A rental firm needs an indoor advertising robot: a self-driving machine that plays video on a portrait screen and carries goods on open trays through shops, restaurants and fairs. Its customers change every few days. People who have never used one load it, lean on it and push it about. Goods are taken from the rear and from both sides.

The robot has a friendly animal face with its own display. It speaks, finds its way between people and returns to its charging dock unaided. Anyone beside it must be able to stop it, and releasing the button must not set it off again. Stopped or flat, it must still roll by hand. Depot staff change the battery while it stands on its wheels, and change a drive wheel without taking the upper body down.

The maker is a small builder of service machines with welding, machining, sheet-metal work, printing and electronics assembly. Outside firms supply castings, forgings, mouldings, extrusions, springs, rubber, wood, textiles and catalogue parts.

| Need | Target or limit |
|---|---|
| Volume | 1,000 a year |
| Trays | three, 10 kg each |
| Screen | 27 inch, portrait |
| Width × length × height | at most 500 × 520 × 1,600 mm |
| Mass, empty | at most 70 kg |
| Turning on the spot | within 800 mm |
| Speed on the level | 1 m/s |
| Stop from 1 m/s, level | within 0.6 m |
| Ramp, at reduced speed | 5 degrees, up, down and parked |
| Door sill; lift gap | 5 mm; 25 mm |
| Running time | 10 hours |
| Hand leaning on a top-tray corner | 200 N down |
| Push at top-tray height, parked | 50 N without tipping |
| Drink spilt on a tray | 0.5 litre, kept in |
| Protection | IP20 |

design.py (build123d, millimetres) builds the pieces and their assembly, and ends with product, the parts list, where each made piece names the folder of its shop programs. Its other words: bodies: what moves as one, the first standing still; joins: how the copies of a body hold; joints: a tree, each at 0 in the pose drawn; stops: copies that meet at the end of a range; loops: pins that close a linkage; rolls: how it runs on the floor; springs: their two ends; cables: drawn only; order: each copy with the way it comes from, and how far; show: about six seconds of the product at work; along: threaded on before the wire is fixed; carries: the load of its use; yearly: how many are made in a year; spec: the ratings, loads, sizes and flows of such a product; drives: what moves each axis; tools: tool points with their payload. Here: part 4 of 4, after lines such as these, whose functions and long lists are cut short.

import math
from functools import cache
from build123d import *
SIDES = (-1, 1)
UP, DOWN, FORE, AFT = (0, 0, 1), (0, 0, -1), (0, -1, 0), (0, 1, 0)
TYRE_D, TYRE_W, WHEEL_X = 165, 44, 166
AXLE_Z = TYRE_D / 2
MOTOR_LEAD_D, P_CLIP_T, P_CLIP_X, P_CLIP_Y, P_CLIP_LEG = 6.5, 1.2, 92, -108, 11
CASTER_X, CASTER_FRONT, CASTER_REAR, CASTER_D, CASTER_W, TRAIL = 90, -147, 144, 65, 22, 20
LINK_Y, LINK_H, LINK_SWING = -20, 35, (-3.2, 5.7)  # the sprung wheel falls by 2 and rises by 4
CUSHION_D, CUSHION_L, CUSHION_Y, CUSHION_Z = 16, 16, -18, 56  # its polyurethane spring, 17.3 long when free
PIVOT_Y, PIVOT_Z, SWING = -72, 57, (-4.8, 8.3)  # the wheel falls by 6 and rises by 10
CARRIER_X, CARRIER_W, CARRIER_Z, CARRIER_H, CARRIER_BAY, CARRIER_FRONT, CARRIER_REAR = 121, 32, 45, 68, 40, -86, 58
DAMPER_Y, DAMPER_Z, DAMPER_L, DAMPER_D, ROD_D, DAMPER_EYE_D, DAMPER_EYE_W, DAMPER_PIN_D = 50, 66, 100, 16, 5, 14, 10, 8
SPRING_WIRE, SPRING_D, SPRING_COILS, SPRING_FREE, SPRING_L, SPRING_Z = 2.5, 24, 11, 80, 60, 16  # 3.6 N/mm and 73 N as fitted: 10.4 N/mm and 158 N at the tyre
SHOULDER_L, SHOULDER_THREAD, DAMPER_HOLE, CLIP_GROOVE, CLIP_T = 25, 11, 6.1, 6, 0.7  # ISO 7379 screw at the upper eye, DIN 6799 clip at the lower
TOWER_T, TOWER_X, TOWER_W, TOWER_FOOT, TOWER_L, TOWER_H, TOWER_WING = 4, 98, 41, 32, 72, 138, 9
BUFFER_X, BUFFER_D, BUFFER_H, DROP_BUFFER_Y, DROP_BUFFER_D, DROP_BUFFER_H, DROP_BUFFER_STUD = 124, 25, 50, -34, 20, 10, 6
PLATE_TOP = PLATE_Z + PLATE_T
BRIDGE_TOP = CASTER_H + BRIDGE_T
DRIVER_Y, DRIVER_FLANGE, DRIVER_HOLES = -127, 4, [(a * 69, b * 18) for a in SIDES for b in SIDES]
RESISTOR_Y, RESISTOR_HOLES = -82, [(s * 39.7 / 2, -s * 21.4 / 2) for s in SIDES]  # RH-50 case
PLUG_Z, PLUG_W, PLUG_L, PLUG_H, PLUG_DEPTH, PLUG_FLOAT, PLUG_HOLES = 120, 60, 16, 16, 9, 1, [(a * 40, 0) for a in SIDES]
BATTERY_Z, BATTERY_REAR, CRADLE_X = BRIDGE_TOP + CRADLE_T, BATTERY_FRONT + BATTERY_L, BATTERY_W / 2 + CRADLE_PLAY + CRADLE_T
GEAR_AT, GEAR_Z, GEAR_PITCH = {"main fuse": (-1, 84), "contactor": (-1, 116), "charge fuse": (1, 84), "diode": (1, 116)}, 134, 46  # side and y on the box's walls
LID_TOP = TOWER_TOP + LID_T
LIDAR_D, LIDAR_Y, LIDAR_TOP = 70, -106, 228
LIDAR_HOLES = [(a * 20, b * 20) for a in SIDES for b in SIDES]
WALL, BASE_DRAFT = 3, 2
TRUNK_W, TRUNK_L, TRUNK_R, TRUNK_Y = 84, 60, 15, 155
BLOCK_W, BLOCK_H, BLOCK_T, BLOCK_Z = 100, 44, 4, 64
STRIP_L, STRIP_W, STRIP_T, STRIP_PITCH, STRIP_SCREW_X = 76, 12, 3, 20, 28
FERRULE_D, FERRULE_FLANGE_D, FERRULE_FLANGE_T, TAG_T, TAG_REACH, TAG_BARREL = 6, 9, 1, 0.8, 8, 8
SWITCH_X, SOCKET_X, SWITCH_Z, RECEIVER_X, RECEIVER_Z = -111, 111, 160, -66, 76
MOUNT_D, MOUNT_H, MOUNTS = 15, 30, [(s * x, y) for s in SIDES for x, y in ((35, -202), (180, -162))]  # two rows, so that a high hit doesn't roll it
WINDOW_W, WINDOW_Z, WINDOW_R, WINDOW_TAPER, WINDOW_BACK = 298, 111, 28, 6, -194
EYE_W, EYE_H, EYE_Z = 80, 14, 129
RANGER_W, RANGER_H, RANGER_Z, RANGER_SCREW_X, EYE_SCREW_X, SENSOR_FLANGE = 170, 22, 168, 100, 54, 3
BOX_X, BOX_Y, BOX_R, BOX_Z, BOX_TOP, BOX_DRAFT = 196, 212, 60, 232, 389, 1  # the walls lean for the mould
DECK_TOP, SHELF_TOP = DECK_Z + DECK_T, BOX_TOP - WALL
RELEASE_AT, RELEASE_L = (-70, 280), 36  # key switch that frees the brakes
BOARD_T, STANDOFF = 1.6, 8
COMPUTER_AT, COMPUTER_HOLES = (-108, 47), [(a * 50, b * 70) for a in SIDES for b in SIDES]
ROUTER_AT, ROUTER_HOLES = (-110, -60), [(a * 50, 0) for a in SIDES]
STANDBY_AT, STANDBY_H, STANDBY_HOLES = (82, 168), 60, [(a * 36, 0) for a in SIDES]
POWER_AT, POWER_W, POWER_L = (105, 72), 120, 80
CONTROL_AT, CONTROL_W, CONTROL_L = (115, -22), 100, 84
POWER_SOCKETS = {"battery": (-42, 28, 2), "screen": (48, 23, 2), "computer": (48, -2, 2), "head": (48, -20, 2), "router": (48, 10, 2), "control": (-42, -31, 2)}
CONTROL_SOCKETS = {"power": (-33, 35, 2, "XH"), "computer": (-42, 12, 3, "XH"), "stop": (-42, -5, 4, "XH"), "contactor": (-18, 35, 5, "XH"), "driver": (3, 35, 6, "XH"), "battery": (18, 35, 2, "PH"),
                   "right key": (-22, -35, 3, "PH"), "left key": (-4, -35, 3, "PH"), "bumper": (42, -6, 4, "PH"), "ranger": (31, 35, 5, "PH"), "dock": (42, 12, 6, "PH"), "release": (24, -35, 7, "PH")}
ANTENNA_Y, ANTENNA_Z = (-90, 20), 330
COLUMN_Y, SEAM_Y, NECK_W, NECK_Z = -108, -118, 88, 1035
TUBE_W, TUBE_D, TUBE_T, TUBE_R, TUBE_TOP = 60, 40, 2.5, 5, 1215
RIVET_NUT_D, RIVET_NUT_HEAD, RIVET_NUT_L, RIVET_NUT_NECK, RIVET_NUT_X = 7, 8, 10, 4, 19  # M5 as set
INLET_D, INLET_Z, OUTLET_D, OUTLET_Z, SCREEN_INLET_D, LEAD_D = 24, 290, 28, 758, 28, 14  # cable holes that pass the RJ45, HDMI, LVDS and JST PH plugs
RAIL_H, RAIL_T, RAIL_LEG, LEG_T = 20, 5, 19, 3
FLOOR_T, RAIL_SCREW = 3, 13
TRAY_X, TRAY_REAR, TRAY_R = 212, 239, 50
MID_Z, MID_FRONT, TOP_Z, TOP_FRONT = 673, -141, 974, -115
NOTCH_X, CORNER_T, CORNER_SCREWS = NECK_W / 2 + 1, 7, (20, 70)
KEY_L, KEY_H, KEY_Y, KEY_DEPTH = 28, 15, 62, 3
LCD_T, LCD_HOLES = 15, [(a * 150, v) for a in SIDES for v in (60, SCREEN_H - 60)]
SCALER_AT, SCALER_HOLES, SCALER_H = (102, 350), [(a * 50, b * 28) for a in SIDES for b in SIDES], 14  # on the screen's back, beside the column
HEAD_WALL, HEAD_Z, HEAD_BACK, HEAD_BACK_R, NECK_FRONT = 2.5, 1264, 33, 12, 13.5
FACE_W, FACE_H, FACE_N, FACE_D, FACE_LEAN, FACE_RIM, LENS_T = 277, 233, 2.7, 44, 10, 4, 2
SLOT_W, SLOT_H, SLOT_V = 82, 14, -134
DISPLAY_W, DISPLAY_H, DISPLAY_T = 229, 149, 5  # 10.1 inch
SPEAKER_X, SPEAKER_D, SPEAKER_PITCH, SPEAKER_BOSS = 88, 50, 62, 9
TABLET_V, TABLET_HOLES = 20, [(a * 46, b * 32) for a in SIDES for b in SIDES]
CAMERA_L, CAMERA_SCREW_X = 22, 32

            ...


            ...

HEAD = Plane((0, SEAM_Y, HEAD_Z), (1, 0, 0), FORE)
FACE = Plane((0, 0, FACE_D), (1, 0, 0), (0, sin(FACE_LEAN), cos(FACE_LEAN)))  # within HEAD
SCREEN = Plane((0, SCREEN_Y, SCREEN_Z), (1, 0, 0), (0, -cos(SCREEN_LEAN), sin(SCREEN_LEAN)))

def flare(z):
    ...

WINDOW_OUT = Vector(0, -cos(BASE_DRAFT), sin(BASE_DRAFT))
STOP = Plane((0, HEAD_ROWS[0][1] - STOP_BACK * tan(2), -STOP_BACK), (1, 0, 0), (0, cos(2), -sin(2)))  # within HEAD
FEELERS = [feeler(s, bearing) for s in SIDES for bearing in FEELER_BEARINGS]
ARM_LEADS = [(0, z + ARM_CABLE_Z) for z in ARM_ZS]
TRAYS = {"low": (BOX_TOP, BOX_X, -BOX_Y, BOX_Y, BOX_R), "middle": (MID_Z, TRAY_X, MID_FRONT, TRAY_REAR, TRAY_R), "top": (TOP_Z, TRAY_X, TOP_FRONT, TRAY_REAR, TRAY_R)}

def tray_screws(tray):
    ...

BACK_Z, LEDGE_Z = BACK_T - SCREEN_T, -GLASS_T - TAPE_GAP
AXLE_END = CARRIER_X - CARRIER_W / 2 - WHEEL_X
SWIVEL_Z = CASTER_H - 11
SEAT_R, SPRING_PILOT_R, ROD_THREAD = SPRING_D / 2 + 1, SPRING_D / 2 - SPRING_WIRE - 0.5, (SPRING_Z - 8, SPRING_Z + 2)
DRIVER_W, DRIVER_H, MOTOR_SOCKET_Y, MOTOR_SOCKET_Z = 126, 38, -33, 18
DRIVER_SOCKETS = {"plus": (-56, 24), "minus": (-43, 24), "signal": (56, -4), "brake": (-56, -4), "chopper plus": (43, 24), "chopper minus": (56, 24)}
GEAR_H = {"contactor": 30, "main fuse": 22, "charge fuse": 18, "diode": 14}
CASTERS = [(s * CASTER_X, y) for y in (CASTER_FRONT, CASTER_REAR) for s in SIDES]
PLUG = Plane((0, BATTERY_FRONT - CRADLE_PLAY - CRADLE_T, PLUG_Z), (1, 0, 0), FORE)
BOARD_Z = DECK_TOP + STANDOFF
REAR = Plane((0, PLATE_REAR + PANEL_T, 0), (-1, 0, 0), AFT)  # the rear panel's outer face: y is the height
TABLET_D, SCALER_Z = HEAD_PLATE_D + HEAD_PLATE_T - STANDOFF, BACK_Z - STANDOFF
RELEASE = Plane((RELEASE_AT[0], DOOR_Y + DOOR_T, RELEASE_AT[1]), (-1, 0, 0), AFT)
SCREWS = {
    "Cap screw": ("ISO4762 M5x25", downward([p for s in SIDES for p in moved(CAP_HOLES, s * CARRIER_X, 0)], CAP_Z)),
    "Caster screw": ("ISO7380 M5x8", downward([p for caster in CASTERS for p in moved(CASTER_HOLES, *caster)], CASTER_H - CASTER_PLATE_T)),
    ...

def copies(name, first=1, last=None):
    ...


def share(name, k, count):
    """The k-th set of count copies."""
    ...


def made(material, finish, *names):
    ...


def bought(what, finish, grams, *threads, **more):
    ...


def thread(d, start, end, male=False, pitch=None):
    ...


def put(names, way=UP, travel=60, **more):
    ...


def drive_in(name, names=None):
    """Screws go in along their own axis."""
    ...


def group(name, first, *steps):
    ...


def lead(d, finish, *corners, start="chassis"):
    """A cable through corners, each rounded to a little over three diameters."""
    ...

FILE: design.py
def down_to(at, socket, z, dx=0, plug=0):
    """The last two corners of a cable that comes down on a board's socket from height z."""
    x, y = at[0] + socket[0] + dx, at[1] + socket[1]
    return [(x, y, z), (x, y, BOARD_Z + BOARD_T + plug)]


def power(name, z, *more): return down_to(POWER_AT, POWER_SOCKETS[name], z, *more)
def control(name, z, *more): return down_to(CONTROL_AT, CONTROL_SOCKETS[name], z, *more)
def trunk_lane(x, low, high, dy=0): return [(x, TRUNK_Y + dy, low), (x, TRUNK_Y + dy, high)]
def computer(k, x): return [(x, COMPUTER_AT[1] - 50 + 20 * k, DECK_TOP + 30), (COMPUTER_AT[0] + 66, COMPUTER_AT[1] - 50 + 20 * k, DECK_TOP + 30)]
def column_lane(x, dz, y): return [(x, -50, INLET_Z + dz), (x, y, INLET_Z + dz)]


def driver(name, z):
    x, y = DRIVER_SOCKETS[name]
    return [(x, y + DRIVER_Y, z), (x, y + DRIVER_Y, BRIDGE_TOP + DRIVER_H)]


def on_gear(kind, aft, up, out):
    """A point by a fuse, the contactor or the diode: from its middle, and out from the box's wall."""
    side, y = GEAR_AT[kind]
    return side * (CRADLE_X + out), y + aft, GEAR_Z + up


def from_gear(kind, aft, up, out):
    """The first two corners of a cable that leaves its outer face."""
    return [on_gear(kind, aft, up, GEAR_H[kind]), on_gear(kind, aft, up, out)]


def from_plug(pole, y, dz=0):
    """The same for one that leaves the battery's plug to the front."""
    x = {"plus": -24, "minus": -12, "data": 0, "charge minus": 12, "charge plus": 24}[pole]
    return [(x, PLUG.origin.Y - PLUG_H, PLUG_Z + dz), (x, y, PLUG_Z + dz)]


def from_release(dz, y):
    x, z = RELEASE_AT
    return [(x, RELEASE.origin.Y - RELEASE_L, z + dz), (x, y, z + dz)]


def from_panel(x, z, depth, y):
    """The same for a part that reaches depth in from the rear panel's face."""
    return [(x, REAR.origin.Y - depth, z), (x, y, z)]


def from_lug(k, y):
    return from_panel(SIDES[k] * (STRIP_SCREW_X - TAG_REACH), BLOCK_Z + SIDES[k] * STRIP_PITCH / 2, FERRULE_FLANGE_T + TAG_BARREL, y)


def from_feeler(k, x, reach):
    return [(FEELERS[k] * Pos(x, 2.9 + y)).position for y in (0, reach)]


def to_scaler(x, dv):
    """From the column's outlet to the sockets on the display driver board's edge."""
    end = SCREEN.from_local_coords((SCALER_AT[0] - 45, SCALER_AT[1] + dv, SCALER_Z - SCALER_H / 2))
    return [(x, COLUMN_Y, end.Z), (x, end.Y, end.Z), end]


STEEL, HANDS = "mild steel S235", ("right", "left")
HUB = "6.5 inch brushless hub servo motor 24 V 250 W 6.5 N m, direct drive, spring-applied brake 5 N m with its over-excitation module, two 6003-2RS bearings, 1024-line encoder, Hall sensors, IP54"
CASTER = "swivel castor 65 mm, polyurethane, ball races, top plate 50 x 50, 50 kg"
SPRUNG = "spring-loaded swivel castor 65 mm, polyurethane wheel and spring, 45 N/mm over 6 mm, ball races, top plate 50 x 50, 50 kg"
DAMPER = "oil damper for a coil spring of 24, 100 between its eyes as fitted and 76 closed, stroke 35, 250 N s/m"
TOUCH = "10.1 inch touch display 1280 x 800, 3 W, with its sensor bonded to a shaped 2 mm tempered cover glass"
SOCKET, BUTTON = "GX16 charging socket 2-pin 10 A with nut", "emergency stop switch 16 mm, latching, two normally closed contacts 24 V 3 A, with nut"
TABLET_FOOT, AXLE_X, SENSOR_BACK = HEAD_Z + TABLET_V - 35, WHEEL_X + AXLE_END, WINDOW_BACK + 18
P_CLIP_Z, RESISTOR_Z, WALL_LANE, LID_LANE = BRIDGE_TOP + P_CLIP_T + MOTOR_LEAD_D / 2, PLATE_TOP + 8, (CRADLE_X + TOWER_X) / 2, LID_TOP + 3
TRAY_PIECES = {"low": ("Low floor-1", copies("Low side rail", 1, 2), copies("Low end rail", 1, 2), copies("Low corner", 1, 4)),
               "middle": ("Middle floor-1", copies("Middle side rail", 1, 2), ["Rear rail-1", *share("Front rail", 0, 2)], share("Tray corner", 0, 4)),
               "top": ("Top floor-1", copies("Top side rail", 1, 2), ["Rear rail-2", *share("Front rail", 1, 2)], share("Tray corner", 1, 4))}
TRAY_TOPS = {"low": "Low hatch-1", "middle": "Middle floor-1", "top": "Top floor-1"}


def wheel_pieces(k):
    return [f"Hub rotor-{k + 1}", f"Hub magnets-{k + 1}", f"Tyre-{k + 1}", *share("Hub bearing", k, 2)]


def hub_pieces(k):
    return [f"Hub {part}-{k + 1}" for part in ("stator", "encoder", "brake")]


def carrier_pieces(k):
    return [*[f"{name}-{k + 1}" for name in ("Wheel carrier", "Axle cap", "Damper pin", "Damper clip")], *hub_pieces(k), *share("Pivot bush", k, 2), *share("Cap screw", k, 4)]


def caster_piece(n, part):
    """Casters 1 and 2 are the sprung ones at the front."""
    return f"Sprung caster {part}-{n}" if n < 3 else f"Caster {part}-{n - 2}"


def caster_steps(n):
    return [put([caster_piece(n, part) for part in ("stem", "fork", "wheel", *("link", "spring") * (n < 3))], DOWN), drive_in("Caster screw", share("Caster screw", n - 1, 4))]


def suspension_steps(k):
    n, hand, out, back = k + 1, HANDS[k], (SIDES[k], 0, 0), (-SIDES[k], 0, 0)
    return [put(f"Drop buffer-{n}", UP, 20),
            group(f"{hand} arm", f"Wheel carrier-{n}", *[put(bush, (s, 0, 0), 20) for s, bush in zip(SIDES, share("Pivot bush", k, 2))],
                  put(f"Pivot pin-{n}", out), put(f"Pivot block-{n}", back, 30), drive_in("Pin screw", share("Pin screw", k, 1))),
            put(f"@{hand} arm", UP, 120), drive_in("Pivot block screw", share("Pivot block screw", k, 2)),
            group(f"{hand} tower", f"Suspension tower-{n}", put(f"Bump buffer-{n}", out), drive_in("Buffer screw", share("Buffer screw", k, 1))),
            put(f"@{hand} tower", UP, 160), drive_in("Tower screw", share("Tower screw", k, 4)),
            group(f"{hand} strut", [f"Damper body-{n}", f"Damper rod-{n}"], put(f"Suspension spring-{n}", DOWN, 80), put(f"Damper foot-{n}", DOWN, 20)),
            put(f"@{hand} strut", AFT, 40), put(f"Damper pin-{n}", out, 40), put(f"Damper clip-{n}", AFT, 20),
            put(f"Damper spacer-{n}", AFT, 30), put(f"Damper screw-{n}", out, 40), put(f"Damper nut-{n}", back, 20)]


def wheel_steps(k):
    """From the side, as in service."""
    n = k + 1
    return [put(f"Motor lead clip-{n}", UP, 100), drive_in("Clip screw", share("Clip screw", k, 1)),
            put([*hub_pieces(k), *wheel_pieces(k)], (SIDES[k], 0, 0), 110), put(f"Axle cap-{n}", DOWN, 80), drive_in("Cap screw", share("Cap screw", k, 4))]


def bridge_steps(k, hat):
    name = ("front", "rear")[k] + " bridge"
    return [group(name, hat, put(share("Base post", k, 2)), drive_in("Post foot screw", share("Post foot screw", k, 2)), *caster_steps(2 * k + 1), *caster_steps(2 * k + 2)),
            put("@" + name, UP, 200), drive_in("Bridge screw", share("Bridge screw", k, 4))]


def shell_steps(k):
    hand = HANDS[k].capitalize()
    return [group(f"{hand} shell", f"{hand} base shell-1", put(f"Bezel insert-{k + 1}", WINDOW_OUT, 20), put(f"{hand} accent-1")),
            put(f"@{hand} shell", (SIDES[k], 0, 0), 230), drive_in("Skirt screw", share("Skirt screw", k, 2)), drive_in("Shell screw", share("Shell screw", k, 1))]


def tray_steps(tray, *more):
    sheet, sides, ends, corners = TRAY_PIECES[tray]
    before = sum(len(tray_screws(t)) for t in list(TRAYS)[:list(TRAYS).index(tray)])
    return [group(f"{tray} tray", sheet, put(sides + ends, DOWN, 30), put(corners, DOWN, 30), drive_in("Rail screw", copies("Rail screw", before + 1, before + len(tray_screws(tray)))), *more),
            put("@low tray", UP, 840) if tray == "low" else put(f"@{tray} tray", AFT, 320)]


def arm_steps(k):
    return [group(f"arm {k + 1}", f"Arm plate-{k + 1}", put(f"Tray arm-{k + 1}", AFT), put(share("Arm rib", k, 2), DOWN)), put(f"@arm {k + 1}", AFT), drive_in("Arm screw", share("Arm screw", k, 4))]


product = {
    "name": "Advertising and delivery robot with a 27 inch screen",
    "yearly": 1000,
    "pieces": {
        **made(STEEL, "black paint", "Bottom plate", "Belly sheet", "Caster bridge", "Rear bridge", "Suspension tower", "Battery box", "Battery lid", "Battery door", "Lidar bracket", "Rear panel", "Tray deck", "Column foot", "Column tube",
               "Column gusset", "Column collar", "Lower screen bracket", "Upper screen bracket"),
        **made(STEEL, "light grey paint", "Deck"),
        **made(STEEL, "white paint", "Tray arm", "Arm rib", "Arm plate"),
        **made("aluminium 5052-H32", "aluminium", "Head plate"),
        **made("aluminium 5052-H32", "black paint", "Screen back", "Scaler cover"),
        **made("free-cutting steel 11SMnPb30", "chrome", "Base post"),
        **made("spring steel", "steel", "Suspension spring"),
        **made("free-cutting steel 11SMnPb30", "zinc steel", "Box post", "Pivot pin"),
        **made(STEEL, "zinc steel", "Pivot block"),
        **made("aluminium 6061-T6", "aluminium", "Wheel carrier", "Axle cap"),
        **made("aluminium 5052-H32", "#66666a paint", "Top cover"),
        **made("aluminium 5052-H32", "#48484b paint", "Low floor", "Low hatch", "Middle floor", "Top floor", "Column rear cover"),
        **made("aluminium 5052-H32", "white paint", "Column front cover", "Service cover"),
        **made("aluminium 6063-T6", "#48484b paint", "Low side rail", "Low end rail", "Middle side rail", "Top side rail", "Rear rail", "Front rail"),
        **made("aluminium 6063-T6", "#232326 paint", "Frame side", "Frame end"),
        **made("ABS", "#f6f6f6 plastic", "Right base shell", "Left base shell", "Cable trunk", "Bumper", "Box shell", "Head front"),
        **made("ABS", "#48484b plastic", "Head rear"),
        **made("ABS", "black plastic", "Sensor bezel", "Contact block"),
        **made("ABS", "#ffa030 plastic", "Left accent", "Right accent", "Low corner", "Tray corner"),
        **made("silicone", "#ffa848 plastic", "Ear"),
        **made("acrylic", "#77777a plastic", "Sensor pane"),
        **made("PP", "#58585b plastic", "Low liner", "Middle liner", "Top liner"),
        **made("foam", "black plastic", "Battery pad", "Glass gasket", "Lens tape", "Column gasket", "Hatch gasket"),
        **made("brass C260", "nickel", "Contact strip"),
        **made("FR4", "green", "Power board", "Control board"),
        "Hub stator": bought(HUB, "steel", 1400), "Hub encoder": bought(HUB, "green plastic", 15), "Hub bearing": bought(HUB, "steel", 39), "Hub brake": bought(HUB, "steel", 280),
        "Hub rotor": bought(HUB, "grey paint", 750), "Hub magnets": bought(HUB, "nickel", 190), "Tyre": bought(HUB, "black rubber", 280, material="rubber"),
        "Caster stem": bought(CASTER, "zinc steel", 100), "Caster fork": bought(CASTER, "zinc steel", 75), "Caster wheel": bought(CASTER, "black plastic", 75),
        "Sprung caster stem": bought(SPRUNG, "zinc steel", 100), "Sprung caster fork": bought(SPRUNG, "zinc steel", 110), "Sprung caster link": bought(SPRUNG, "zinc steel", 55),
        "Sprung caster spring": bought(SPRUNG, "#c0281e rubber", 4, material="rubber"), "Sprung caster wheel": bought(SPRUNG, "black plastic", 75),
        "Damper body": bought(DAMPER, "aluminium", 36), "Damper rod": bought(DAMPER, "chrome", 10, thread(5, (0, 0, ROD_THREAD[1]), (0, 0, ROD_THREAD[0]), True)),
        "Damper foot": bought("rod end M5 with spring seat 26 and bushed eye 8", "aluminium", 9, thread(5, (0, 0, ROD_THREAD[1]), (0, 0, ROD_THREAD[0] - 1))),
        "Damper screw": bought("shoulder screw ISO 7379, 8 x 25, M6", "blackened steel", 17, thread(6, (0, 0, 0), (0, 0, -SHOULDER_THREAD), True)),
        "Damper pin": bought("headed pin 8 x 35 with a groove for its clip", "zinc steel", 17), "Damper spacer": bought("nylon spacer 8.2 x 14 x 14", "white plastic", 1.6),
        "Pivot bush": bought("flanged self-lubricating polymer bush 16 x 18 x 12", "#58585b plastic", 1.2),
        "Strip ferrule": bought("flanged brass spacer 3.2 x 6 x 4, nickel plated", "nickel", 1.2, material="brass C360"),
        "Strip lug": bought("right-angle ring terminal M3 for 1.5 mm2, tinned copper", "nickel", 1, material="copper"),
        "Switch spacer": bought("nylon spacer 2.2 x 4.5 x 10", "white plastic", 0.2),
        **{f"{name} grommet": bought(f"open rubber grommet for a hole of {d}", "black rubber", 1, material="rubber") for name, d in (("Inlet", INLET_D), ("Outlet", OUTLET_D), ("Screen", SCREEN_INLET_D), ("Key lead", LEAD_D))},
        "Deck grommet": bought("oval rubber grommet for a slot of 64 x 30", "black rubber", 4, material="rubber"),
        "Motor lead clip": bought("open nylon snap-in cable clip 6.5, screw mounted", "black plastic", 1),
        "Ear spacer": bought("flanged nylon spacer 3.2 x 5 x 7", "white plastic", 0.2),
        **{f"{name} nut": bought("steel blind rivet nut M5, small head, grip 0.5 to 3", "zinc steel", 1.5, thread(5, (0, 0, -RIVET_NUT_NECK), (0, 0, -RIVET_NUT_L))) for name in ("Arm", "Bracket", "Head")},
        "Drop buffer": bought("rubber buffer 20 x 10, M6 stud", "black rubber", 9, thread(6, (0, 0, 0), (0, 0, -DROP_BUFFER_STUD), True), material="rubber"),
        "Bump buffer": bought("polyurethane buffer 25 x 50, 90 Shore A, M6 female", "black rubber", 35, thread(6, (0, 0, BUFFER_H), (0, 0, BUFFER_H - 8)), material="rubber"),
        "Bumper mount": bought("rubber anti-vibration mount 15 x 30, M4 female at both ends", "black rubber", 11, thread(4, (0, 0, MOUNT_H), (0, 0, MOUNT_H - 8)), thread(4, (0, 0, 0), (0, 0, 8)), material="rubber"),
        "Battery": bought("LiFePO4 battery pack 7S 22.4 V 30 Ah with 40 A protection board, thermistor, charge counter on CAN, grip and shrouded drawer socket", "#2a74d0 plastic", 5800),
        "Battery plug": bought("floating blind-mate drawer plug, four poles of 50 A and two signal pins", "black plastic", 45),
        "Standby battery": bought("NiMH standby battery module 24 V 0.8 Ah with its own charger for 18 to 30 V and 2 A fuse", "#30343a paint", 320),
        "Brake release switch": bought("key switch 16 mm, latching, three changeover contacts 30 V 3 A", "nickel", 22, thread(16, (0, 0, 0), (0, 0, -12), True, 1)),
        "Main fuse": bought("MAXI blade fuse 30 A 32 V in its holder", "red plastic", 40),
        "Charge fuse": bought("blade fuse 10 A 32 V in its holder", "red plastic", 25),
        "Drive contactor": bought("DC contactor, coil 24 V 2 W, main contact 60 A, with mirror contact", "black plastic", 70),
        "Brake resistor": bought("aluminium-clad resistor 10 ohm 50 W", "gold", 32),
        "Dock diode": bought("dual Schottky blocking diode module, common cathode, 45 V 15 A, insulated base", "black plastic", 30),
        "Dock receiver": bought("two-sector infrared receiver for the dock's beacon, 3.3 V, M16 x 1", "#17171a plastic", 6, thread(16, (0, 0, 0), (0, 0, -10), True, 1)),
        "Main switch": bought("rocker switch 30 A 24 V DC, snap-in, for a 22 x 30 hole", "black plastic", 18),
        "Charge socket": bought(SOCKET, "nickel", 12, thread(16, (0, 0, 0), (0, 0, -10), True, 1)), "Socket nut": bought("panel nut M16 x 1", "nickel", 3, thread(16, (0, 0, 0), (0, 0, 3), pitch=1)),
        "Motor driver": bought("two-channel servo driver 24 V, 15 A rated and 30 A peak a channel, CAN, quick-stop input, chopper, and brake outputs that loop through a terminal", "#30343a paint", 430),
        "Bump switch": bought("roller lever microswitch 30 V 1 A, changeover", "black plastic", 3),
        "Lidar": bought("360 degree lidar 25 m, 5 V 2.5 W, USB", "black plastic", 200, *[thread(3, (x, y, 0), (x, y, 8)) for x, y in LIDAR_HOLES]),
        "Obstacle sensor": bought("three-beam infrared time-of-flight sensor bar 5 V 0.5 W", "black plastic", 60),
        "Depth camera": bought("depth camera 5 V 2 W, USB", "#17171a plastic", 55),
        "Navigation computer": bought("box computer 12 V 18 W with fan, inertial sensor, USB, serial port and two Ethernet ports", "#8a8f96 paint", 800),
        "Router": bought("4G and Wi-Fi router 12 V 4 W", "#30343a paint", 160),
        "Antenna": bought("adhesive 4G and Wi-Fi antenna", "black plastic", 3),
        "Tray key": bought("oval touch key with LED 5 V 0.1 W", "#70f0e0 plastic", 3),
        "Advertising display": bought("27 inch LCD 1920 x 1080, 12 V 26 W, with bonded 2 mm cover glass", "#b4dfa8 plastic", 3700, *[thread(4, (x, v, BACK_Z), (x, v, BACK_Z + 8)) for x, v in LCD_HOLES]),
        "Display driver board": bought("HDMI to LVDS and backlight driver module 12 V 3 W", "green plastic", 55),
        "Face display": bought(TOUCH, "black plastic", 200), "Face lens": bought(TOUCH, "#08080a plastic", 280, material="glass"),
        "Android board": bought("Android 10 single-board computer 12 V 6 W with HDMI, Ethernet and 2 x 5 W amplifier", "green plastic", 90),
        "Chin camera": bought("depth camera and microphone bar 5 V 2 W, USB", "black plastic", 25, *[thread(2, (s * CAMERA_SCREW_X, 0, 0), (s * CAMERA_SCREW_X, 0, 6)) for s in SIDES]),
        "Speaker": bought("loudspeaker 50 mm 4 ohm 5 W", "black plastic", 55),
        "Stop button": bought(BUTTON, "#e0204a plastic", 18, thread(16, (0, 0, 0), (0, 0, -12), True, 1)), "Stop button nut": bought("panel nut M16 x 1", "nickel", 3, thread(16, (0, 0, 0), (0, 0, 3), pitch=1)),
        **{name: {"bought": standard} for name, standard in {"Strip nut": "ISO10511 M3", "Damper nut": "ISO7040 M6", "Damper clip": "DIN6799 6", "Bezel insert": "INSERT M3x3", "VESA nut": "CLINCH M4", "Scaler cover nut": "CLINCH M3",
           "Cover standoff": "STANDOFF M3x16", "Board standoff": "STANDOFF M3x12", "Tablet standoff": "STANDOFF M3x8", "Scaler standoff": "STANDOFF M3x8"}.items()},
        **{name: {"bought": standard} for name, (standard, _) in SCREWS.items()},
    },
    "bodies": {
        "chassis": ["Bottom plate-1"],
        **{f"{hand} carrier": carrier_pieces(k) for k, hand in enumerate(HANDS)},
        **{f"{hand} wheel": wheel_pieces(k) for k, hand in enumerate(HANDS)},
        **{f"{hand} damper": [f"Damper body-{n}", f"Suspension spring-{n}"] for n, hand in enumerate(HANDS, 1)},
        **{f"{hand} damper rod": [f"Damper rod-{n}", f"Damper foot-{n}"] for n, hand in enumerate(HANDS, 1)},
        **{f"caster {n} fork": [caster_piece(n, part) for part in ("fork", *("spring",) * (n < 3))] for n in range(1, 5)},
        **{f"caster {n} link": [caster_piece(n, "link")] for n in (1, 2)},
        **{f"caster {n} wheel": [caster_piece(n, "wheel")] for n in range(1, 5)},
    },
    "joins": [
        *[[c, f"Wheel carrier-{k + 1}", "press"] for k in (0, 1) for c in share("Pivot bush", k, 2)],
        *[[c, host, "press"] for name, count, host in (("Board standoff", 8, "Deck-1"), ("Tablet standoff", 4, "Head plate-1"), ("Scaler standoff", 4, "Screen back-1"), ("VESA nut", 4, "Screen back-1"),
          ("Scaler cover nut", 2, "Screen back-1"), ("Cover standoff", 4, "Battery lid-1")) for c in copies(name, 1, count)],
        *[[f"Bezel insert-{n}", f"{hand.capitalize()} base shell-1", "press"] for n, hand in enumerate(HANDS, 1)],  # set hot
        *[[c, host, "crimp"] for name, count, host in (("Arm nut", 8, "Column tube-1"), ("Bracket nut", 4, "Column tube-1"), ("Head nut", 4, "Head plate-1")) for c in copies(name, 1, count)],
        *[["Column tube-1", plate, "weld"] for plate in ("Column foot-1", "Column collar-1")],  # MIG fillets
        *[[g, host, "weld"] for g in copies("Column gusset", 1, 2) for host in ("Column tube-1", "Column foot-1")],
        *[[f"Tray arm-{n}", f"Arm plate-{n}", "weld"] for n in (1, 2)],
        *[[rib, f"{host}-{k + 1}", "weld"] for k in (0, 1) for rib in share("Arm rib", k, 2) for host in ("Tray arm", "Arm plate")],
        ["Main switch-1", "Rear panel-1", "snap"],
        *[[a, b, "glue"] for a, b in (("Left accent-1", "Left base shell-1"), ("Right accent-1", "Right base shell-1"), ("Sensor pane-1", "Sensor bezel-1"), ("Battery pad-1", "Battery door-1"),
          ("Antenna-1", "Box shell-1"), ("Antenna-2", "Box shell-1"), ("Hatch gasket-1", "Box shell-1"),
          ("Tray key-1", "Top side rail-1"), ("Tray key-2", "Top side rail-2"), *[("Glass gasket-1", f"Frame {bar}-{n}") for bar in ("side", "end") for n in (1, 2)],
          ("Lens tape-1", "Head front-1"), ("Face lens-1", "Lens tape-1"))],
        *[[f"{tray} liner-1", f"{tray} floor-1", "rests"] for tray in ("Low", "Middle", "Top")],  # they lift out for washing and to reach the trays' screws
    ],

    "joints": [
        *[j for s, hand in zip(SIDES, HANDS) for j in (
            {"name": f"{hand} suspension", "type": "hinge", "on": "chassis", "moves": f"{hand} carrier", "at": [s * CARRIER_X, PIVOT_Y, PIVOT_Z], "axis": [1, 0, 0], "range": list(SWING)},
            {"name": f"{hand} wheel", "type": "hinge", "on": f"{hand} carrier", "moves": f"{hand} wheel", "at": [s * WHEEL_X, 0, AXLE_Z], "axis": [1, 0, 0]},
            {"name": f"{hand} damper eye", "type": "hinge", "on": "chassis", "moves": f"{hand} damper", "at": [s * CARRIER_X, DAMPER_Y, DAMPER_Z + DAMPER_L], "axis": [1, 0, 0]},
            {"name": f"{hand} damper stroke", "type": "slide", "on": f"{hand} damper", "moves": f"{hand} damper rod", "at": [s * CARRIER_X, DAMPER_Y, DAMPER_Z], "axis": UP})],
        *[{"name": f"caster {n} swivel", "type": "hinge", "on": "chassis", "moves": f"caster {n} fork", "at": [x, y, SWIVEL_Z], "axis": UP} for n, (x, y) in enumerate(CASTERS, 1)],
        *[{"name": f"caster {n} suspension", "type": "hinge", "on": f"caster {n} fork", "moves": f"caster {n} link", "at": [x, y + LINK_Y, CASTER_D / 2], "axis": [1, 0, 0], "range": list(LINK_SWING)}
          for n, (x, y) in enumerate(CASTERS[:2], 1)],
        *[{"name": f"caster {n} roll", "type": "hinge", "on": f"caster {n} {'link' if n < 3 else 'fork'}", "moves": f"caster {n} wheel", "at": [x, y + TRAIL, CASTER_D / 2], "axis": [1, 0, 0]}
          for n, (x, y) in enumerate(CASTERS, 1)],
    ],
    "loops": [{"between": [f"{hand} damper rod", f"{hand} carrier"], "at": [s * CARRIER_X, DAMPER_Y, DAMPER_Z], "axis": [1, 0, 0]} for s, hand in zip(SIDES, HANDS)],
    "springs": [*[{"copy": f"Suspension spring-{k + 1}", "from": [f"{hand} damper rod", [SIDES[k] * CARRIER_X, DAMPER_Y, DAMPER_Z + SPRING_Z]],
                   "to": [f"{hand} damper", [SIDES[k] * CARRIER_X, DAMPER_Y, DAMPER_Z + SPRING_Z + SPRING_L]]} for k, hand in enumerate(HANDS)],
                *[{"copy": caster_piece(n, "spring"), "from": [f"caster {n} link", [x, y + CUSHION_Y, CUSHION_Z]], "to": [f"caster {n} fork", [x, y + CUSHION_Y - CUSHION_L, CUSHION_Z]]}
                  for n, (x, y) in enumerate(CASTERS[:2], 1)]],
    "stops": [*[{"joint": f"{hand} suspension", "at": at, "between": [f"Wheel carrier-{n}", f"{end} buffer-{n}"]} for n, hand in enumerate(HANDS, 1) for at, end in zip(SWING, ("Drop", "Bump"))],
              *[{"joint": f"caster {n} suspension", "at": at, "between": [caster_piece(n, "link"), caster_piece(n, "fork")]} for n in (1, 2) for at in LINK_SWING]],
    # The driver's ramps are 0.5 m/s2 up and 1 m/s2 down, also in a quick stop; sills and lift gaps are taken at 0.3 m/s.
    "drives": [{"joint": f"{hand} wheel", "by": [f"Hub stator-{k + 1}", f"Hub rotor-{k + 1}"], "rated": 6.5, "peak": 13, "speed": 695, "brake": True} for k, hand in enumerate(HANDS)],  # 1 m/s
    "rolls": {"along": FORE, "wheels": [[f"{hand} wheel", f"Tyre-{k + 1}"] for k, hand in enumerate(HANDS)] + [[f"caster {n} roll", caster_piece(n, "wheel")] for n in range(1, 5)]},
    "tools": [{"on": TRAY_TOPS[tray], "at": [0, (front + rear) / 2, z + LEG_T + FLOOR_T], "payload_kg": 10} for tray, (z, _, front, rear, _) in TRAYS.items()],
    "carries": [{"on": [sheet], "newtons": 100} for sheet in TRAY_TOPS.values()],
    # Rails. 22.4 V: battery, plug, 30 A fuse, main switch; from the switch one branch runs through the drive contactor to the motor driver (set to draw 20 A at most, 4 mm2),
    #   the other to the power board (4.5 A, 2.5 mm2, 7.5 A fuse).
    # Charging, 25.5 V, 8 A, 1.5 mm2: dock strips and charging socket each lie behind one half of the blocking diode, so that both are dead unless a charger feeds them;
    #   from the diode through the 10 A fuse to the pack's charge port. The control board senses both anodes, and doesn't drive while a charger is plugged in.
    #   The pack reports charge, current and temperature by CAN; the infrared receiver leads the robot back onto the dock.
    # Three 12 V rails of 3 A on the power board. A, 2.4 A: display driver board and advertising display. B, 2.2 A: navigation computer with its fan, lidar and depth camera; router.
    #   C, 1.8 A: Android board with face display, chin camera and speakers.
    # 5 V and 3.3 V, control board, 1 A: its controller, obstacle sensor, tray keys, dock receiver. USB 5 V, computers: lidar, depth camera, chin camera.
    # Mean draw: screen at indoor brightness 20 W, computer and sensors 15, head 8, router and control 5, driving a third of the time 8, brakes and contactor 5, converters 5; 66 W, or 10 hours.
    # Hub motors: phases, brake, Hall sensors and encoder in one lead through each axle to the motor driver, which the control board commands by CAN.
    #   Its chopper lays the brake resistor across the supply above 27 V (2.7 A). Without power the brakes hold 120 N, where a 5 degree ramp pulls 80 N.
    #   Each brake's own module pulls it open with 0.7 A for 0.2 s, and then holds it with 0.065 A.
    # Brake release, 24 V, 1.4 A and then 0.13 A: two poles of the key switch on the service cover take both brakes off the driver's outputs and lay them on the standby battery, which the
    #   control board's supply keeps charged; the third opens the stop circuit. So the robot rolls by hand, for five hours, after a stop, a fault, switch-off or with a flat pack.
    # Stop, category 1: the button's first contact opens the driver's quick-stop input, which halts the robot in 1 s and drops the brakes. Its second lets the contactor go
    #   1.5 s later through a timer without software, which cuts drives and brake coils. Release doesn't restart them: the control board first reads the mirror contact,
    #   then charges the driver through a transistor, a 0.2 A resettable fuse and 33 ohm 4 W, and closes the contactor once it reads the driver's voltage. The transistor is fed apart
    #   from the stop circuit, is timed by a one-shot of 0.5 s, and is cut with the contactor by the stop timer.
    # Bump switches (normally closed, the two of each corner in series), obstacle sensor and tray keys: inputs of the control board, which talks to the navigation computer by a serial line.
    # Android board: Ethernet to the computer, which halts the robot for what the chin camera finds; HDMI to the display driver board, flat cable to the face display, amplifier to both speakers.
    # Plugs, the ties through the slots of lid and deck, and the loops that let rear panel, service cover, bezel, lidar and upper body come off are left off the cables
    "cables": [
        lead(4, "red", *from_plug("plus", -52, 4), (-WALL_LANE, -52, PLUG_Z + 4), on_gear("main fuse", -15, -10, WALL_LANE - CRADLE_X)),
        lead(4, "red", *from_gear("main fuse", 0, 10, 50), (-CRADLE_X - 50, 165, SWITCH_Z - 11), *from_panel(SWITCH_X, SWITCH_Z - 11, 24, 165)[::-1]),
        lead(4, "red", *from_panel(SWITCH_X + 7, SWITCH_Z + 8, 24, 126), on_gear("contactor", 10, 17, -SWITCH_X - 7 - CRADLE_X)),
        lead(4, "red", on_gear("contactor", 9, -17, 10), on_gear("contactor", 9, -35, 10), (-WALL_LANE, 60, 99), (-WALL_LANE, -52, 99), (-84, -84, 146), *driver("plus", 146)),
        lead(4, "black", *from_plug("minus", -52, -4), (-43, -66, PLUG_Z - 4), (-43, -66, 146), *driver("minus", 146)),
        lead(2.5, "red", (-35, RESISTOR_Y, RESISTOR_Z), (-45, RESISTOR_Y, RESISTOR_Z), (-45, -62, RESISTOR_Z), (43, -62, RESISTOR_Z), (43, -70, 140), *driver("chopper plus", 140)),
        lead(2.5, "black", (35, RESISTOR_Y, RESISTOR_Z), (56, RESISTOR_Y, RESISTOR_Z), (56, -70, 70), (56, -70, 140), *driver("chopper minus", 140)),
        lead(3.5, "red", *from_panel(SWITCH_X - 7, SWITCH_Z, 24, 162), (SWITCH_X - 7, 162, LID_LANE), *trunk_lane(-8, LID_LANE, 281, -6), *power("battery", 281, -4, 15)),
        lead(3.5, "black", *from_plug("minus", -48, 3), (-37, -74, 160), (-37, -74, LID_LANE), (-37, 100, LID_LANE), *trunk_lane(-2, LID_LANE, 274, -9), *power("battery", 274, 4, 15)),
        lead(2.5, "red", *from_lug(1, 185), (96, 185, 80), (96, 185, GEAR_Z - 9), on_gear("diode", 15, -9, 96 - CRADLE_X)),
        lead(2.5, "red", *from_panel(SOCKET_X - 3, SWITCH_Z, 16, 172), on_gear("diode", 34, 9, 9), on_gear("diode", 15, 9, 9)),
        lead(2.5, "red", *from_gear("diode", -6, 0, 28), *from_gear("charge fuse", 0, 0, 28)[::-1]),
        lead(2.5, "red", on_gear("charge fuse", -15, -10, WALL_LANE - CRADLE_X), (WALL_LANE, -48, PLUG_Z + 4), *from_plug("charge plus", -48, 4)[::-1]),
        lead(2.5, "black", *from_lug(0, 80), (12, -46, BLOCK_Z - STRIP_PITCH / 2), *from_plug("charge minus", -46, -4)[::-1]),
        lead(2.5, "black", *from_panel(SOCKET_X + 3, SWITCH_Z, 16, 174), (104, 174, 99), (WALL_LANE, 60, 99), (WALL_LANE, -54, 99), *from_plug("charge minus", -54, 3)[::-1]),
        *[lead(MOTOR_LEAD_D, "black", (s * AXLE_X, 0, AXLE_Z), (s * 82, 0, AXLE_Z), (s * 74, -28, 56), (s * P_CLIP_X, -72, P_CLIP_Z), (s * P_CLIP_X, P_CLIP_Y - 12, P_CLIP_Z),
               *[(s * x, DRIVER_Y + MOTOR_SOCKET_Y, BRIDGE_TOP + MOTOR_SOCKET_Z) for x in (P_CLIP_X, DRIVER_W / 2 + 6)], start=f"{hand} carrier") for s, hand in zip(SIDES, HANDS)],
        lead(4, "yellow", *driver("signal", LID_LANE)[::-1], (58, 130, LID_LANE), *trunk_lane(24, LID_LANE, 318, 8), *control("driver", 318)),
        lead(3.5, "orange", *driver("brake", LID_LANE)[::-1], (-58, 80, LID_LANE), (-58, 110, LID_LANE + 8), (-55, 133, LID_LANE + 8), (-50, 146, LID_LANE + 4), (-42, 166, LID_LANE + 4), *trunk_lane(-10, LID_LANE + 4, RELEASE_AT[1], 9), *from_release(0, 160)[::-1]),
        lead(2.5, "orange", *from_release(-5, 163), (-55, 163, 258), (-40, 180, 258), (STANDBY_AT[0] - 30, 180, 258)),
        lead(2, "grey", *from_release(5, 140), (-40, 120, 354), *control("release", 354, -3)),
        lead(2, "red", (*STANDBY_AT, DECK_TOP + STANDBY_H), (*STANDBY_AT, 358), *control("release", 358, 3)),
        lead(3.5, "grey", *from_gear("contactor", -6, 10, 43), on_gear("contactor", -6, LID_LANE - GEAR_Z, 43), (-62, 126, LID_LANE), (-40, 146, LID_LANE + 5), *trunk_lane(-24, LID_LANE + 5, 323, 4), *control("contactor", 323)),
        lead(2.5, "yellow", *from_plug("data", -60), (37, -70, 160), (37, -70, LID_LANE), (37, 100, LID_LANE), *trunk_lane(10, LID_LANE, 328, -10), *control("battery", 328)),
        lead(2, "grey", *from_gear("diode", 6, 10, 23), on_gear("diode", 6, LID_LANE + 8 - GEAR_Z, 23), (72, 132, LID_LANE + 8), *trunk_lane(26, LID_LANE + 4, 332, -4), *control("dock", 332, 1.2)),
        lead(2, "grey", *from_panel(RECEIVER_X, RECEIVER_Z, 16, 180), (-126, 180, 80), (-126, 177, LID_LANE + 1), (-30, 177, LID_LANE + 1), *trunk_lane(2, LID_LANE + 1, 340, 8), *control("dock", 340, -1.2)),
        lead(4, "blue", (0, LIDAR_Y + LIDAR_D / 2 + 3, LID_TOP + 7), (0, -30, LID_TOP + 7), (-25, 20, LID_LANE + 5), *trunk_lane(-25, LID_LANE + 5, DECK_TOP + 30, -6), *computer(5, -25)),
        lead(4, "blue", (-30, SENSOR_BACK - flare(EYE_Z), EYE_Z), (-30, -160, EYE_Z), (-47, -146, LID_LANE), (-47, 110, LID_LANE), (-34, 142, LID_LANE), *trunk_lane(-17, LID_LANE + 8, DECK_TOP + 30, 1), *computer(4, -17)),
        lead(3, "grey", (48, SENSOR_BACK - flare(RANGER_Z), RANGER_Z), (48, -160, RANGER_Z), (48, -130, LID_LANE), (48, 110, LID_LANE), *trunk_lane(20, LID_LANE, 336, 2), *control("ranger", 336)),
        *[lead(2, "white", *from_feeler(2 * k, 0, 12), *from_feeler(2 * k + 1, 5, 14)[::-1]) for k in (0, 1)],
        *[lead(2, "white", *from_feeler(2 * k + 1, -5, 19), (s * 160, -126, 112), (s * 88, -76, LID_LANE), (s * 88, 80, LID_LANE), (s * 84, 110, LID_LANE + 4), (s * 70, 173, LID_LANE + 4), (12 + s * 26, 173, LID_LANE + 4),
               *trunk_lane(11 + s * 4, LID_LANE + 4, 346 - s * 2, 9), *control("bumper", 346 - s * 2, s * 1.2)) for k, s in enumerate(SIDES)],
        lead(3, "red", *power("control", 272)[::-1], *control("power", 272)),
        lead(3, "grey", *control("computer", 268)[::-1], *computer(1, -20)),
        lead(3.5, "black", *power("computer", 268)[::-1], (140, 58, 268), *computer(3, -20)),
        lead(3, "black", *power("router", 312)[::-1], (ROUTER_AT[0] + 30, ROUTER_AT[1], 312), (ROUTER_AT[0] + 30, ROUTER_AT[1], DECK_TOP + 24)),
        lead(4.5, "blue", *computer(2, -26)[::-1], (-26, COMPUTER_AT[1] - 10, 306), (ROUTER_AT[0] + 12, ROUTER_AT[1] + 10, 306), (ROUTER_AT[0] + 12, ROUTER_AT[1] + 10, DECK_TOP + 24)),
        *[lead(1.2, "grey", (ROUTER_AT[0] - 30, ROUTER_AT[1] + s * 15, DECK_TOP + 24), (ROUTER_AT[0] - 30, ROUTER_AT[1] + s * 15, 300), (-170, y, ANTENNA_Z), (WALL + 1.2 - BOX_X, y, ANTENNA_Z)) for s, y in zip(SIDES, ANTENNA_Y)],
        lead(4.5, "blue", *computer(0, 0)[::-1], *column_lane(0, -6, -114), (-12, -114, 360), (-12, -114, TABLET_FOOT)),
        lead(3.5, "black", *power("head", 295)[::-1], (-6, 10, INLET_Z), *column_lane(-6, 0, -107), (-20, -107, 360), (-20, -107, TUBE_TOP - 20), (-26, -115, TUBE_TOP + 12), (-26, -115, TABLET_FOOT)),
        lead(4, "black", *power("screen", 304)[::-1], (6, 30, INLET_Z + 8), (6, -20, INLET_Z - 1), *column_lane(6, -1, COLUMN_Y), (4, COLUMN_Y, 400), *to_scaler(4, -5)),
        lead(4, "red", *control("stop", INLET_Z + 3)[::-1], *column_lane(0, 3, -102), (12, -102, 360), (12, -102, 1300), (0, -107, 1330), HEAD.from_local_coords(STOP.from_local_coords((0, 0, -34)))),
        *[lead(1, "grey", *control(f"{hand} key", INLET_Z + 8 + s)[::-1], (20, -60 + s, INLET_Z + 8), (s * 2, -62 + s, INLET_Z + 8), (s * 2, -96, INLET_Z + 8), (s * 2, -96, ARM_LEADS[1][1]), (s * 2, -60, ARM_LEADS[1][1]),
               (s * 4, KEY_Y + 22, TOP_Z - 3), (s * 45, KEY_Y + 22, TOP_Z - 3), (s * 70, KEY_Y, TOP_Z + 2), (s * 195, KEY_Y, TOP_Z + 2), (s * (TRAY_X - 2.4), KEY_Y, TOP_Z - 0.4), (s * (TRAY_X - 2.4), KEY_Y, TOP_Z + LEG_T))
          for s, hand in zip(SIDES, HANDS)],
        lead(4.5, "black", (-3, -115, TABLET_FOOT), (-3, -115, TUBE_TOP), (-3, COLUMN_Y, TUBE_TOP - 60), *to_scaler(-3, 5)),
        *[lead(d, finish, *[SCREEN.from_local_coords((SCALER_AT[0], SCALER_AT[1] + v, z)) for v, z in ((s * 5, SCALER_Z), (s * 5, BACK_Z + 4), (s * 200, BACK_Z + 4), (s * 200, -LCD_T))])
          for d, finish, s in ((1, "white", 1), (2, "red", -1))],  # LVDS and backlight
        lead(1, "orange", (10, -118, TABLET_FOOT), (10, -118, HEAD_Z - 34), HEAD.from_local_coords(FACE.from_local_coords((10, -36, -LENS_T - DISPLAY_T)))),
        lead(2.5, "black", (20, -117, TABLET_FOOT), (20, -117, HEAD_Z - 36), (22, -137, HEAD_Z - 36), (25, -137, HEAD_Z + SLOT_V + SLOT_H / 2 - 0.5)),
        *[lead(2, "red", (s * 41, -115, HEAD_Z + 8), (s * 52, -115, HEAD_Z + 8), (s * 60, -106, HEAD_Z), (s * (SPEAKER_X - 15), -106, HEAD_Z)) for s in SIDES],
    ],
    # The harness is laid as each level is finished, and is no step of the order
    "order": [
        {"put": ["Bottom plate-1"]},
        put("Brake resistor-1"), drive_in("Resistor screw"), put("Belly sheet-1"), drive_in("Belly screw"),
        *suspension_steps(0), *suspension_steps(1), *bridge_steps(0, "Caster bridge-1"), *bridge_steps(1, "Rear bridge-1"),
        put("Motor driver-1", UP, 170), drive_in("Driver screw"), *wheel_steps(0), *wheel_steps(1),
        put(copies("Switch spacer", 1, 8)), put(copies("Bump switch", 1, 4)), drive_in("Bump switch screw"),
        group("lid", "Battery lid-1", put(copies("Cover standoff", 1, 4), DOWN, 20)),
        group("battery box", "Battery box-1", put("Battery plug-1", FORE, 30), drive_in("Plug screw"),
              put(["Main fuse-1", "Drive contactor-1"], (-1, 0, 0)), drive_in("Switchgear screw", share("Switchgear screw", 0, 4)),
              put(["Charge fuse-1", "Dock diode-1"], (1, 0, 0)), drive_in("Switchgear screw", share("Switchgear screw", 1, 4)), put("@lid"), drive_in("Battery box screw")),
        put("@battery box", UP, 160), drive_in("Lid screw"),
        group("rear panel", "Rear panel-1", put("Contact block-1", AFT), drive_in("Block screw"), put(copies("Strip ferrule", 1, 4), FORE, 20), put(copies("Contact strip", 1, 2), AFT), drive_in("Strip screw"),
              put(copies("Strip lug", 1, 2), FORE, 20), put(copies("Strip nut", 1, 4), FORE, 20), put(["Main switch-1", "Charge socket-1", "Dock receiver-1"], AFT), put(copies("Socket nut", 1, 2), FORE, 20)),
        put("@rear panel", AFT, 80), drive_in("Panel screw"), drive_in("Panel tab screw"), put("Top cover-1"), drive_in("Cover screw"),
        group("bumper", "Bumper-1", put(copies("Bumper mount", 1, 4), DOWN), drive_in("Bumper screw")), put("@bumper", FORE, 120), drive_in("Mount screw"),
        group("deck", "Deck-1", put("Deck grommet-1", UP, 20), put(copies("Board standoff", 1, 8), DOWN, 20), put("Cable trunk-1", DOWN), drive_in("Trunk screw"),
              put(["Power board-1", "Control board-1", "Navigation computer-1", "Router-1", "Standby battery-1"]), drive_in("Board screw"), drive_in("Unit screw")),
        put("@deck"), put(copies("Box post", 1, 4)),
        group("column", "Column foot-1", put("Column tube-1"), put(copies("Column gusset", 1, 2), AFT), put("Column collar-1", UP, 880),
              put(copies("Arm nut", 1, 8), AFT, 20), put(copies("Bracket nut", 1, 4), FORE, 20)),
        put("@column", UP, 160), drive_in("Foot screw"), put("Inlet grommet-1", AFT, 20),
        put("Tray deck-1", UP, 880), drive_in("Post top screw"), drive_in("Collar screw"), put("Column gasket-1", UP, 880),
        group("box shell", "Box shell-1", put(copies("Antenna", 1, 2), (1, 0, 0), 20), put("Hatch gasket-1")), put("@box shell", UP, 1000),
        group("service cover", "Service cover-1", put("Brake release switch-1", AFT), put("Socket nut-3", FORE, 40)), put("@service cover", AFT), drive_in("Service cover screw"),
        *tray_steps("low"), drive_in("Low tray screw"), put("Low hatch-1"), drive_in("Hatch screw"),
        put("Column front cover-1", FORE, path=[[0, 0, 20], [0, -140, 0]]), put("Column rear cover-1", AFT, path=[[0, 0, 20], [0, 340, 0]]), put("Outlet grommet-1", FORE, 20),
        *arm_steps(0), *tray_steps("middle"), drive_in("Tray screw", share("Tray screw", 0, 6)),
        *arm_steps(1), put("Key lead grommet-1", AFT, 20), *tray_steps("top", put("Tray key-1", (-1, 0, 0), 20), put("Tray key-2", (1, 0, 0), 20)), drive_in("Tray screw", share("Tray screw", 1, 6)),
        group("head frame", "Head plate-1", put(copies("Head nut", 1, 4), AFT, 20), put(copies("Tablet standoff", 1, 4), FORE, 20), put("Android board-1", AFT), drive_in("Tablet screw"), put("Chin camera-1", FORE), drive_in("Camera screw")),
        group("head", "Head front-1", put("Lens tape-1", FORE), put(["Face lens-1", "Face display-1"], FORE), put("@head frame", AFT), drive_in("Head plate screw"), put(copies("Ear", 1, 2), AFT), put(copies("Ear spacer", 1, 2), AFT, 20), drive_in("Ear screw")),
        put("@head", FORE, 120), drive_in("Head post screw"),
        group("head rear", "Head rear-1", put(copies("Speaker", 1, 2), FORE), drive_in("Speaker screw"), put("Stop button-1", (0, sin(2), cos(2))), put("Stop button nut-1", (0, -sin(2), -cos(2)), 35)),
        put("@head rear", AFT, 80), drive_in("Head screw"),
        put(["Lower screen bracket-1", "Upper screen bracket-1"], FORE), drive_in("Bracket screw"),
        group("screen", "Screen back-1", put("Screen grommet-1", -SCREEN.z_dir, 20), put(copies("VESA nut", 1, 4) + copies("Scaler cover nut", 1, 2) + copies("Scaler standoff", 1, 4), SCREEN.z_dir, 20),
              put(copies("Frame side", 1, 2), SCREEN.z_dir), put(copies("Frame end", 1, 2), SCREEN.z_dir), drive_in("Frame screw"),
              put("Glass gasket-1", SCREEN.z_dir), put("Advertising display-1", SCREEN.z_dir), drive_in("Panel fixing screw"), put("Display driver board-1", -SCREEN.z_dir), drive_in("Scaler screw")),
        put("@screen", FORE, 100), drive_in("VESA screw"), put("Scaler cover-1", (1, 0, 0), 150), drive_in("Scaler cover screw"),
        # The rest goes into the finished robot as it stands on its wheels, and comes out again the same way in service
        group("lidar", "Lidar bracket-1", put("Lidar-1"), drive_in("Lidar screw")), put("@lidar", DOWN, path=[[0, 0, -33], [0, -180, 0]]), drive_in("Lidar bracket screw"),
        *shell_steps(0), *shell_steps(1),
        group("sensor window", "Sensor bezel-1", put("Sensor pane-1", WINDOW_OUT), put(["Obstacle sensor-1", "Depth camera-1"], -WINDOW_OUT), drive_in("Sensor screw")),
        put("@sensor window", FORE, 80), drive_in("Bezel screw"),
        put("Battery-1", AFT, 240), group("battery door", "Battery door-1", put("Battery pad-1", FORE, 20)), put("@battery door", AFT), drive_in("Battery door screw"),
        put("Low liner-1", (0, cos(3), sin(3)), 460, turn={"at": [0, CORNER_T - BOX_Y, BOX_TOP + LEG_T + FLOOR_T], "axis": [1, 0, 0], "angle": 3}),
        *[put(f"{tray} liner-1", path=[[0, 0, 20], [0, 400, 0]]) for tray in ("Middle", "Top")],
    ],
    "show": [{"light": True, "seconds": 0.5}, {"move": {"roll": 600}, "seconds": 2.4}, {"move": {f"caster {n} swivel": 180 for n in range(1, 5)}, "seconds": 0.8}, {"move": {"roll": 0}, "seconds": 2.4}],
    "spec": {"size": [450, 470, 1430], "grams": 60000, "volts": 22.4, "watts": 66, "run_hours": 10, "ip": 20,
             "loads": [{"on": "Top floor-1", "newtons": 200, "way": DOWN, "at": [TRAY_X - TRAY_R, TRAY_REAR - TRAY_R, TOP_Z + LEG_T + FLOOR_T]}]},
}
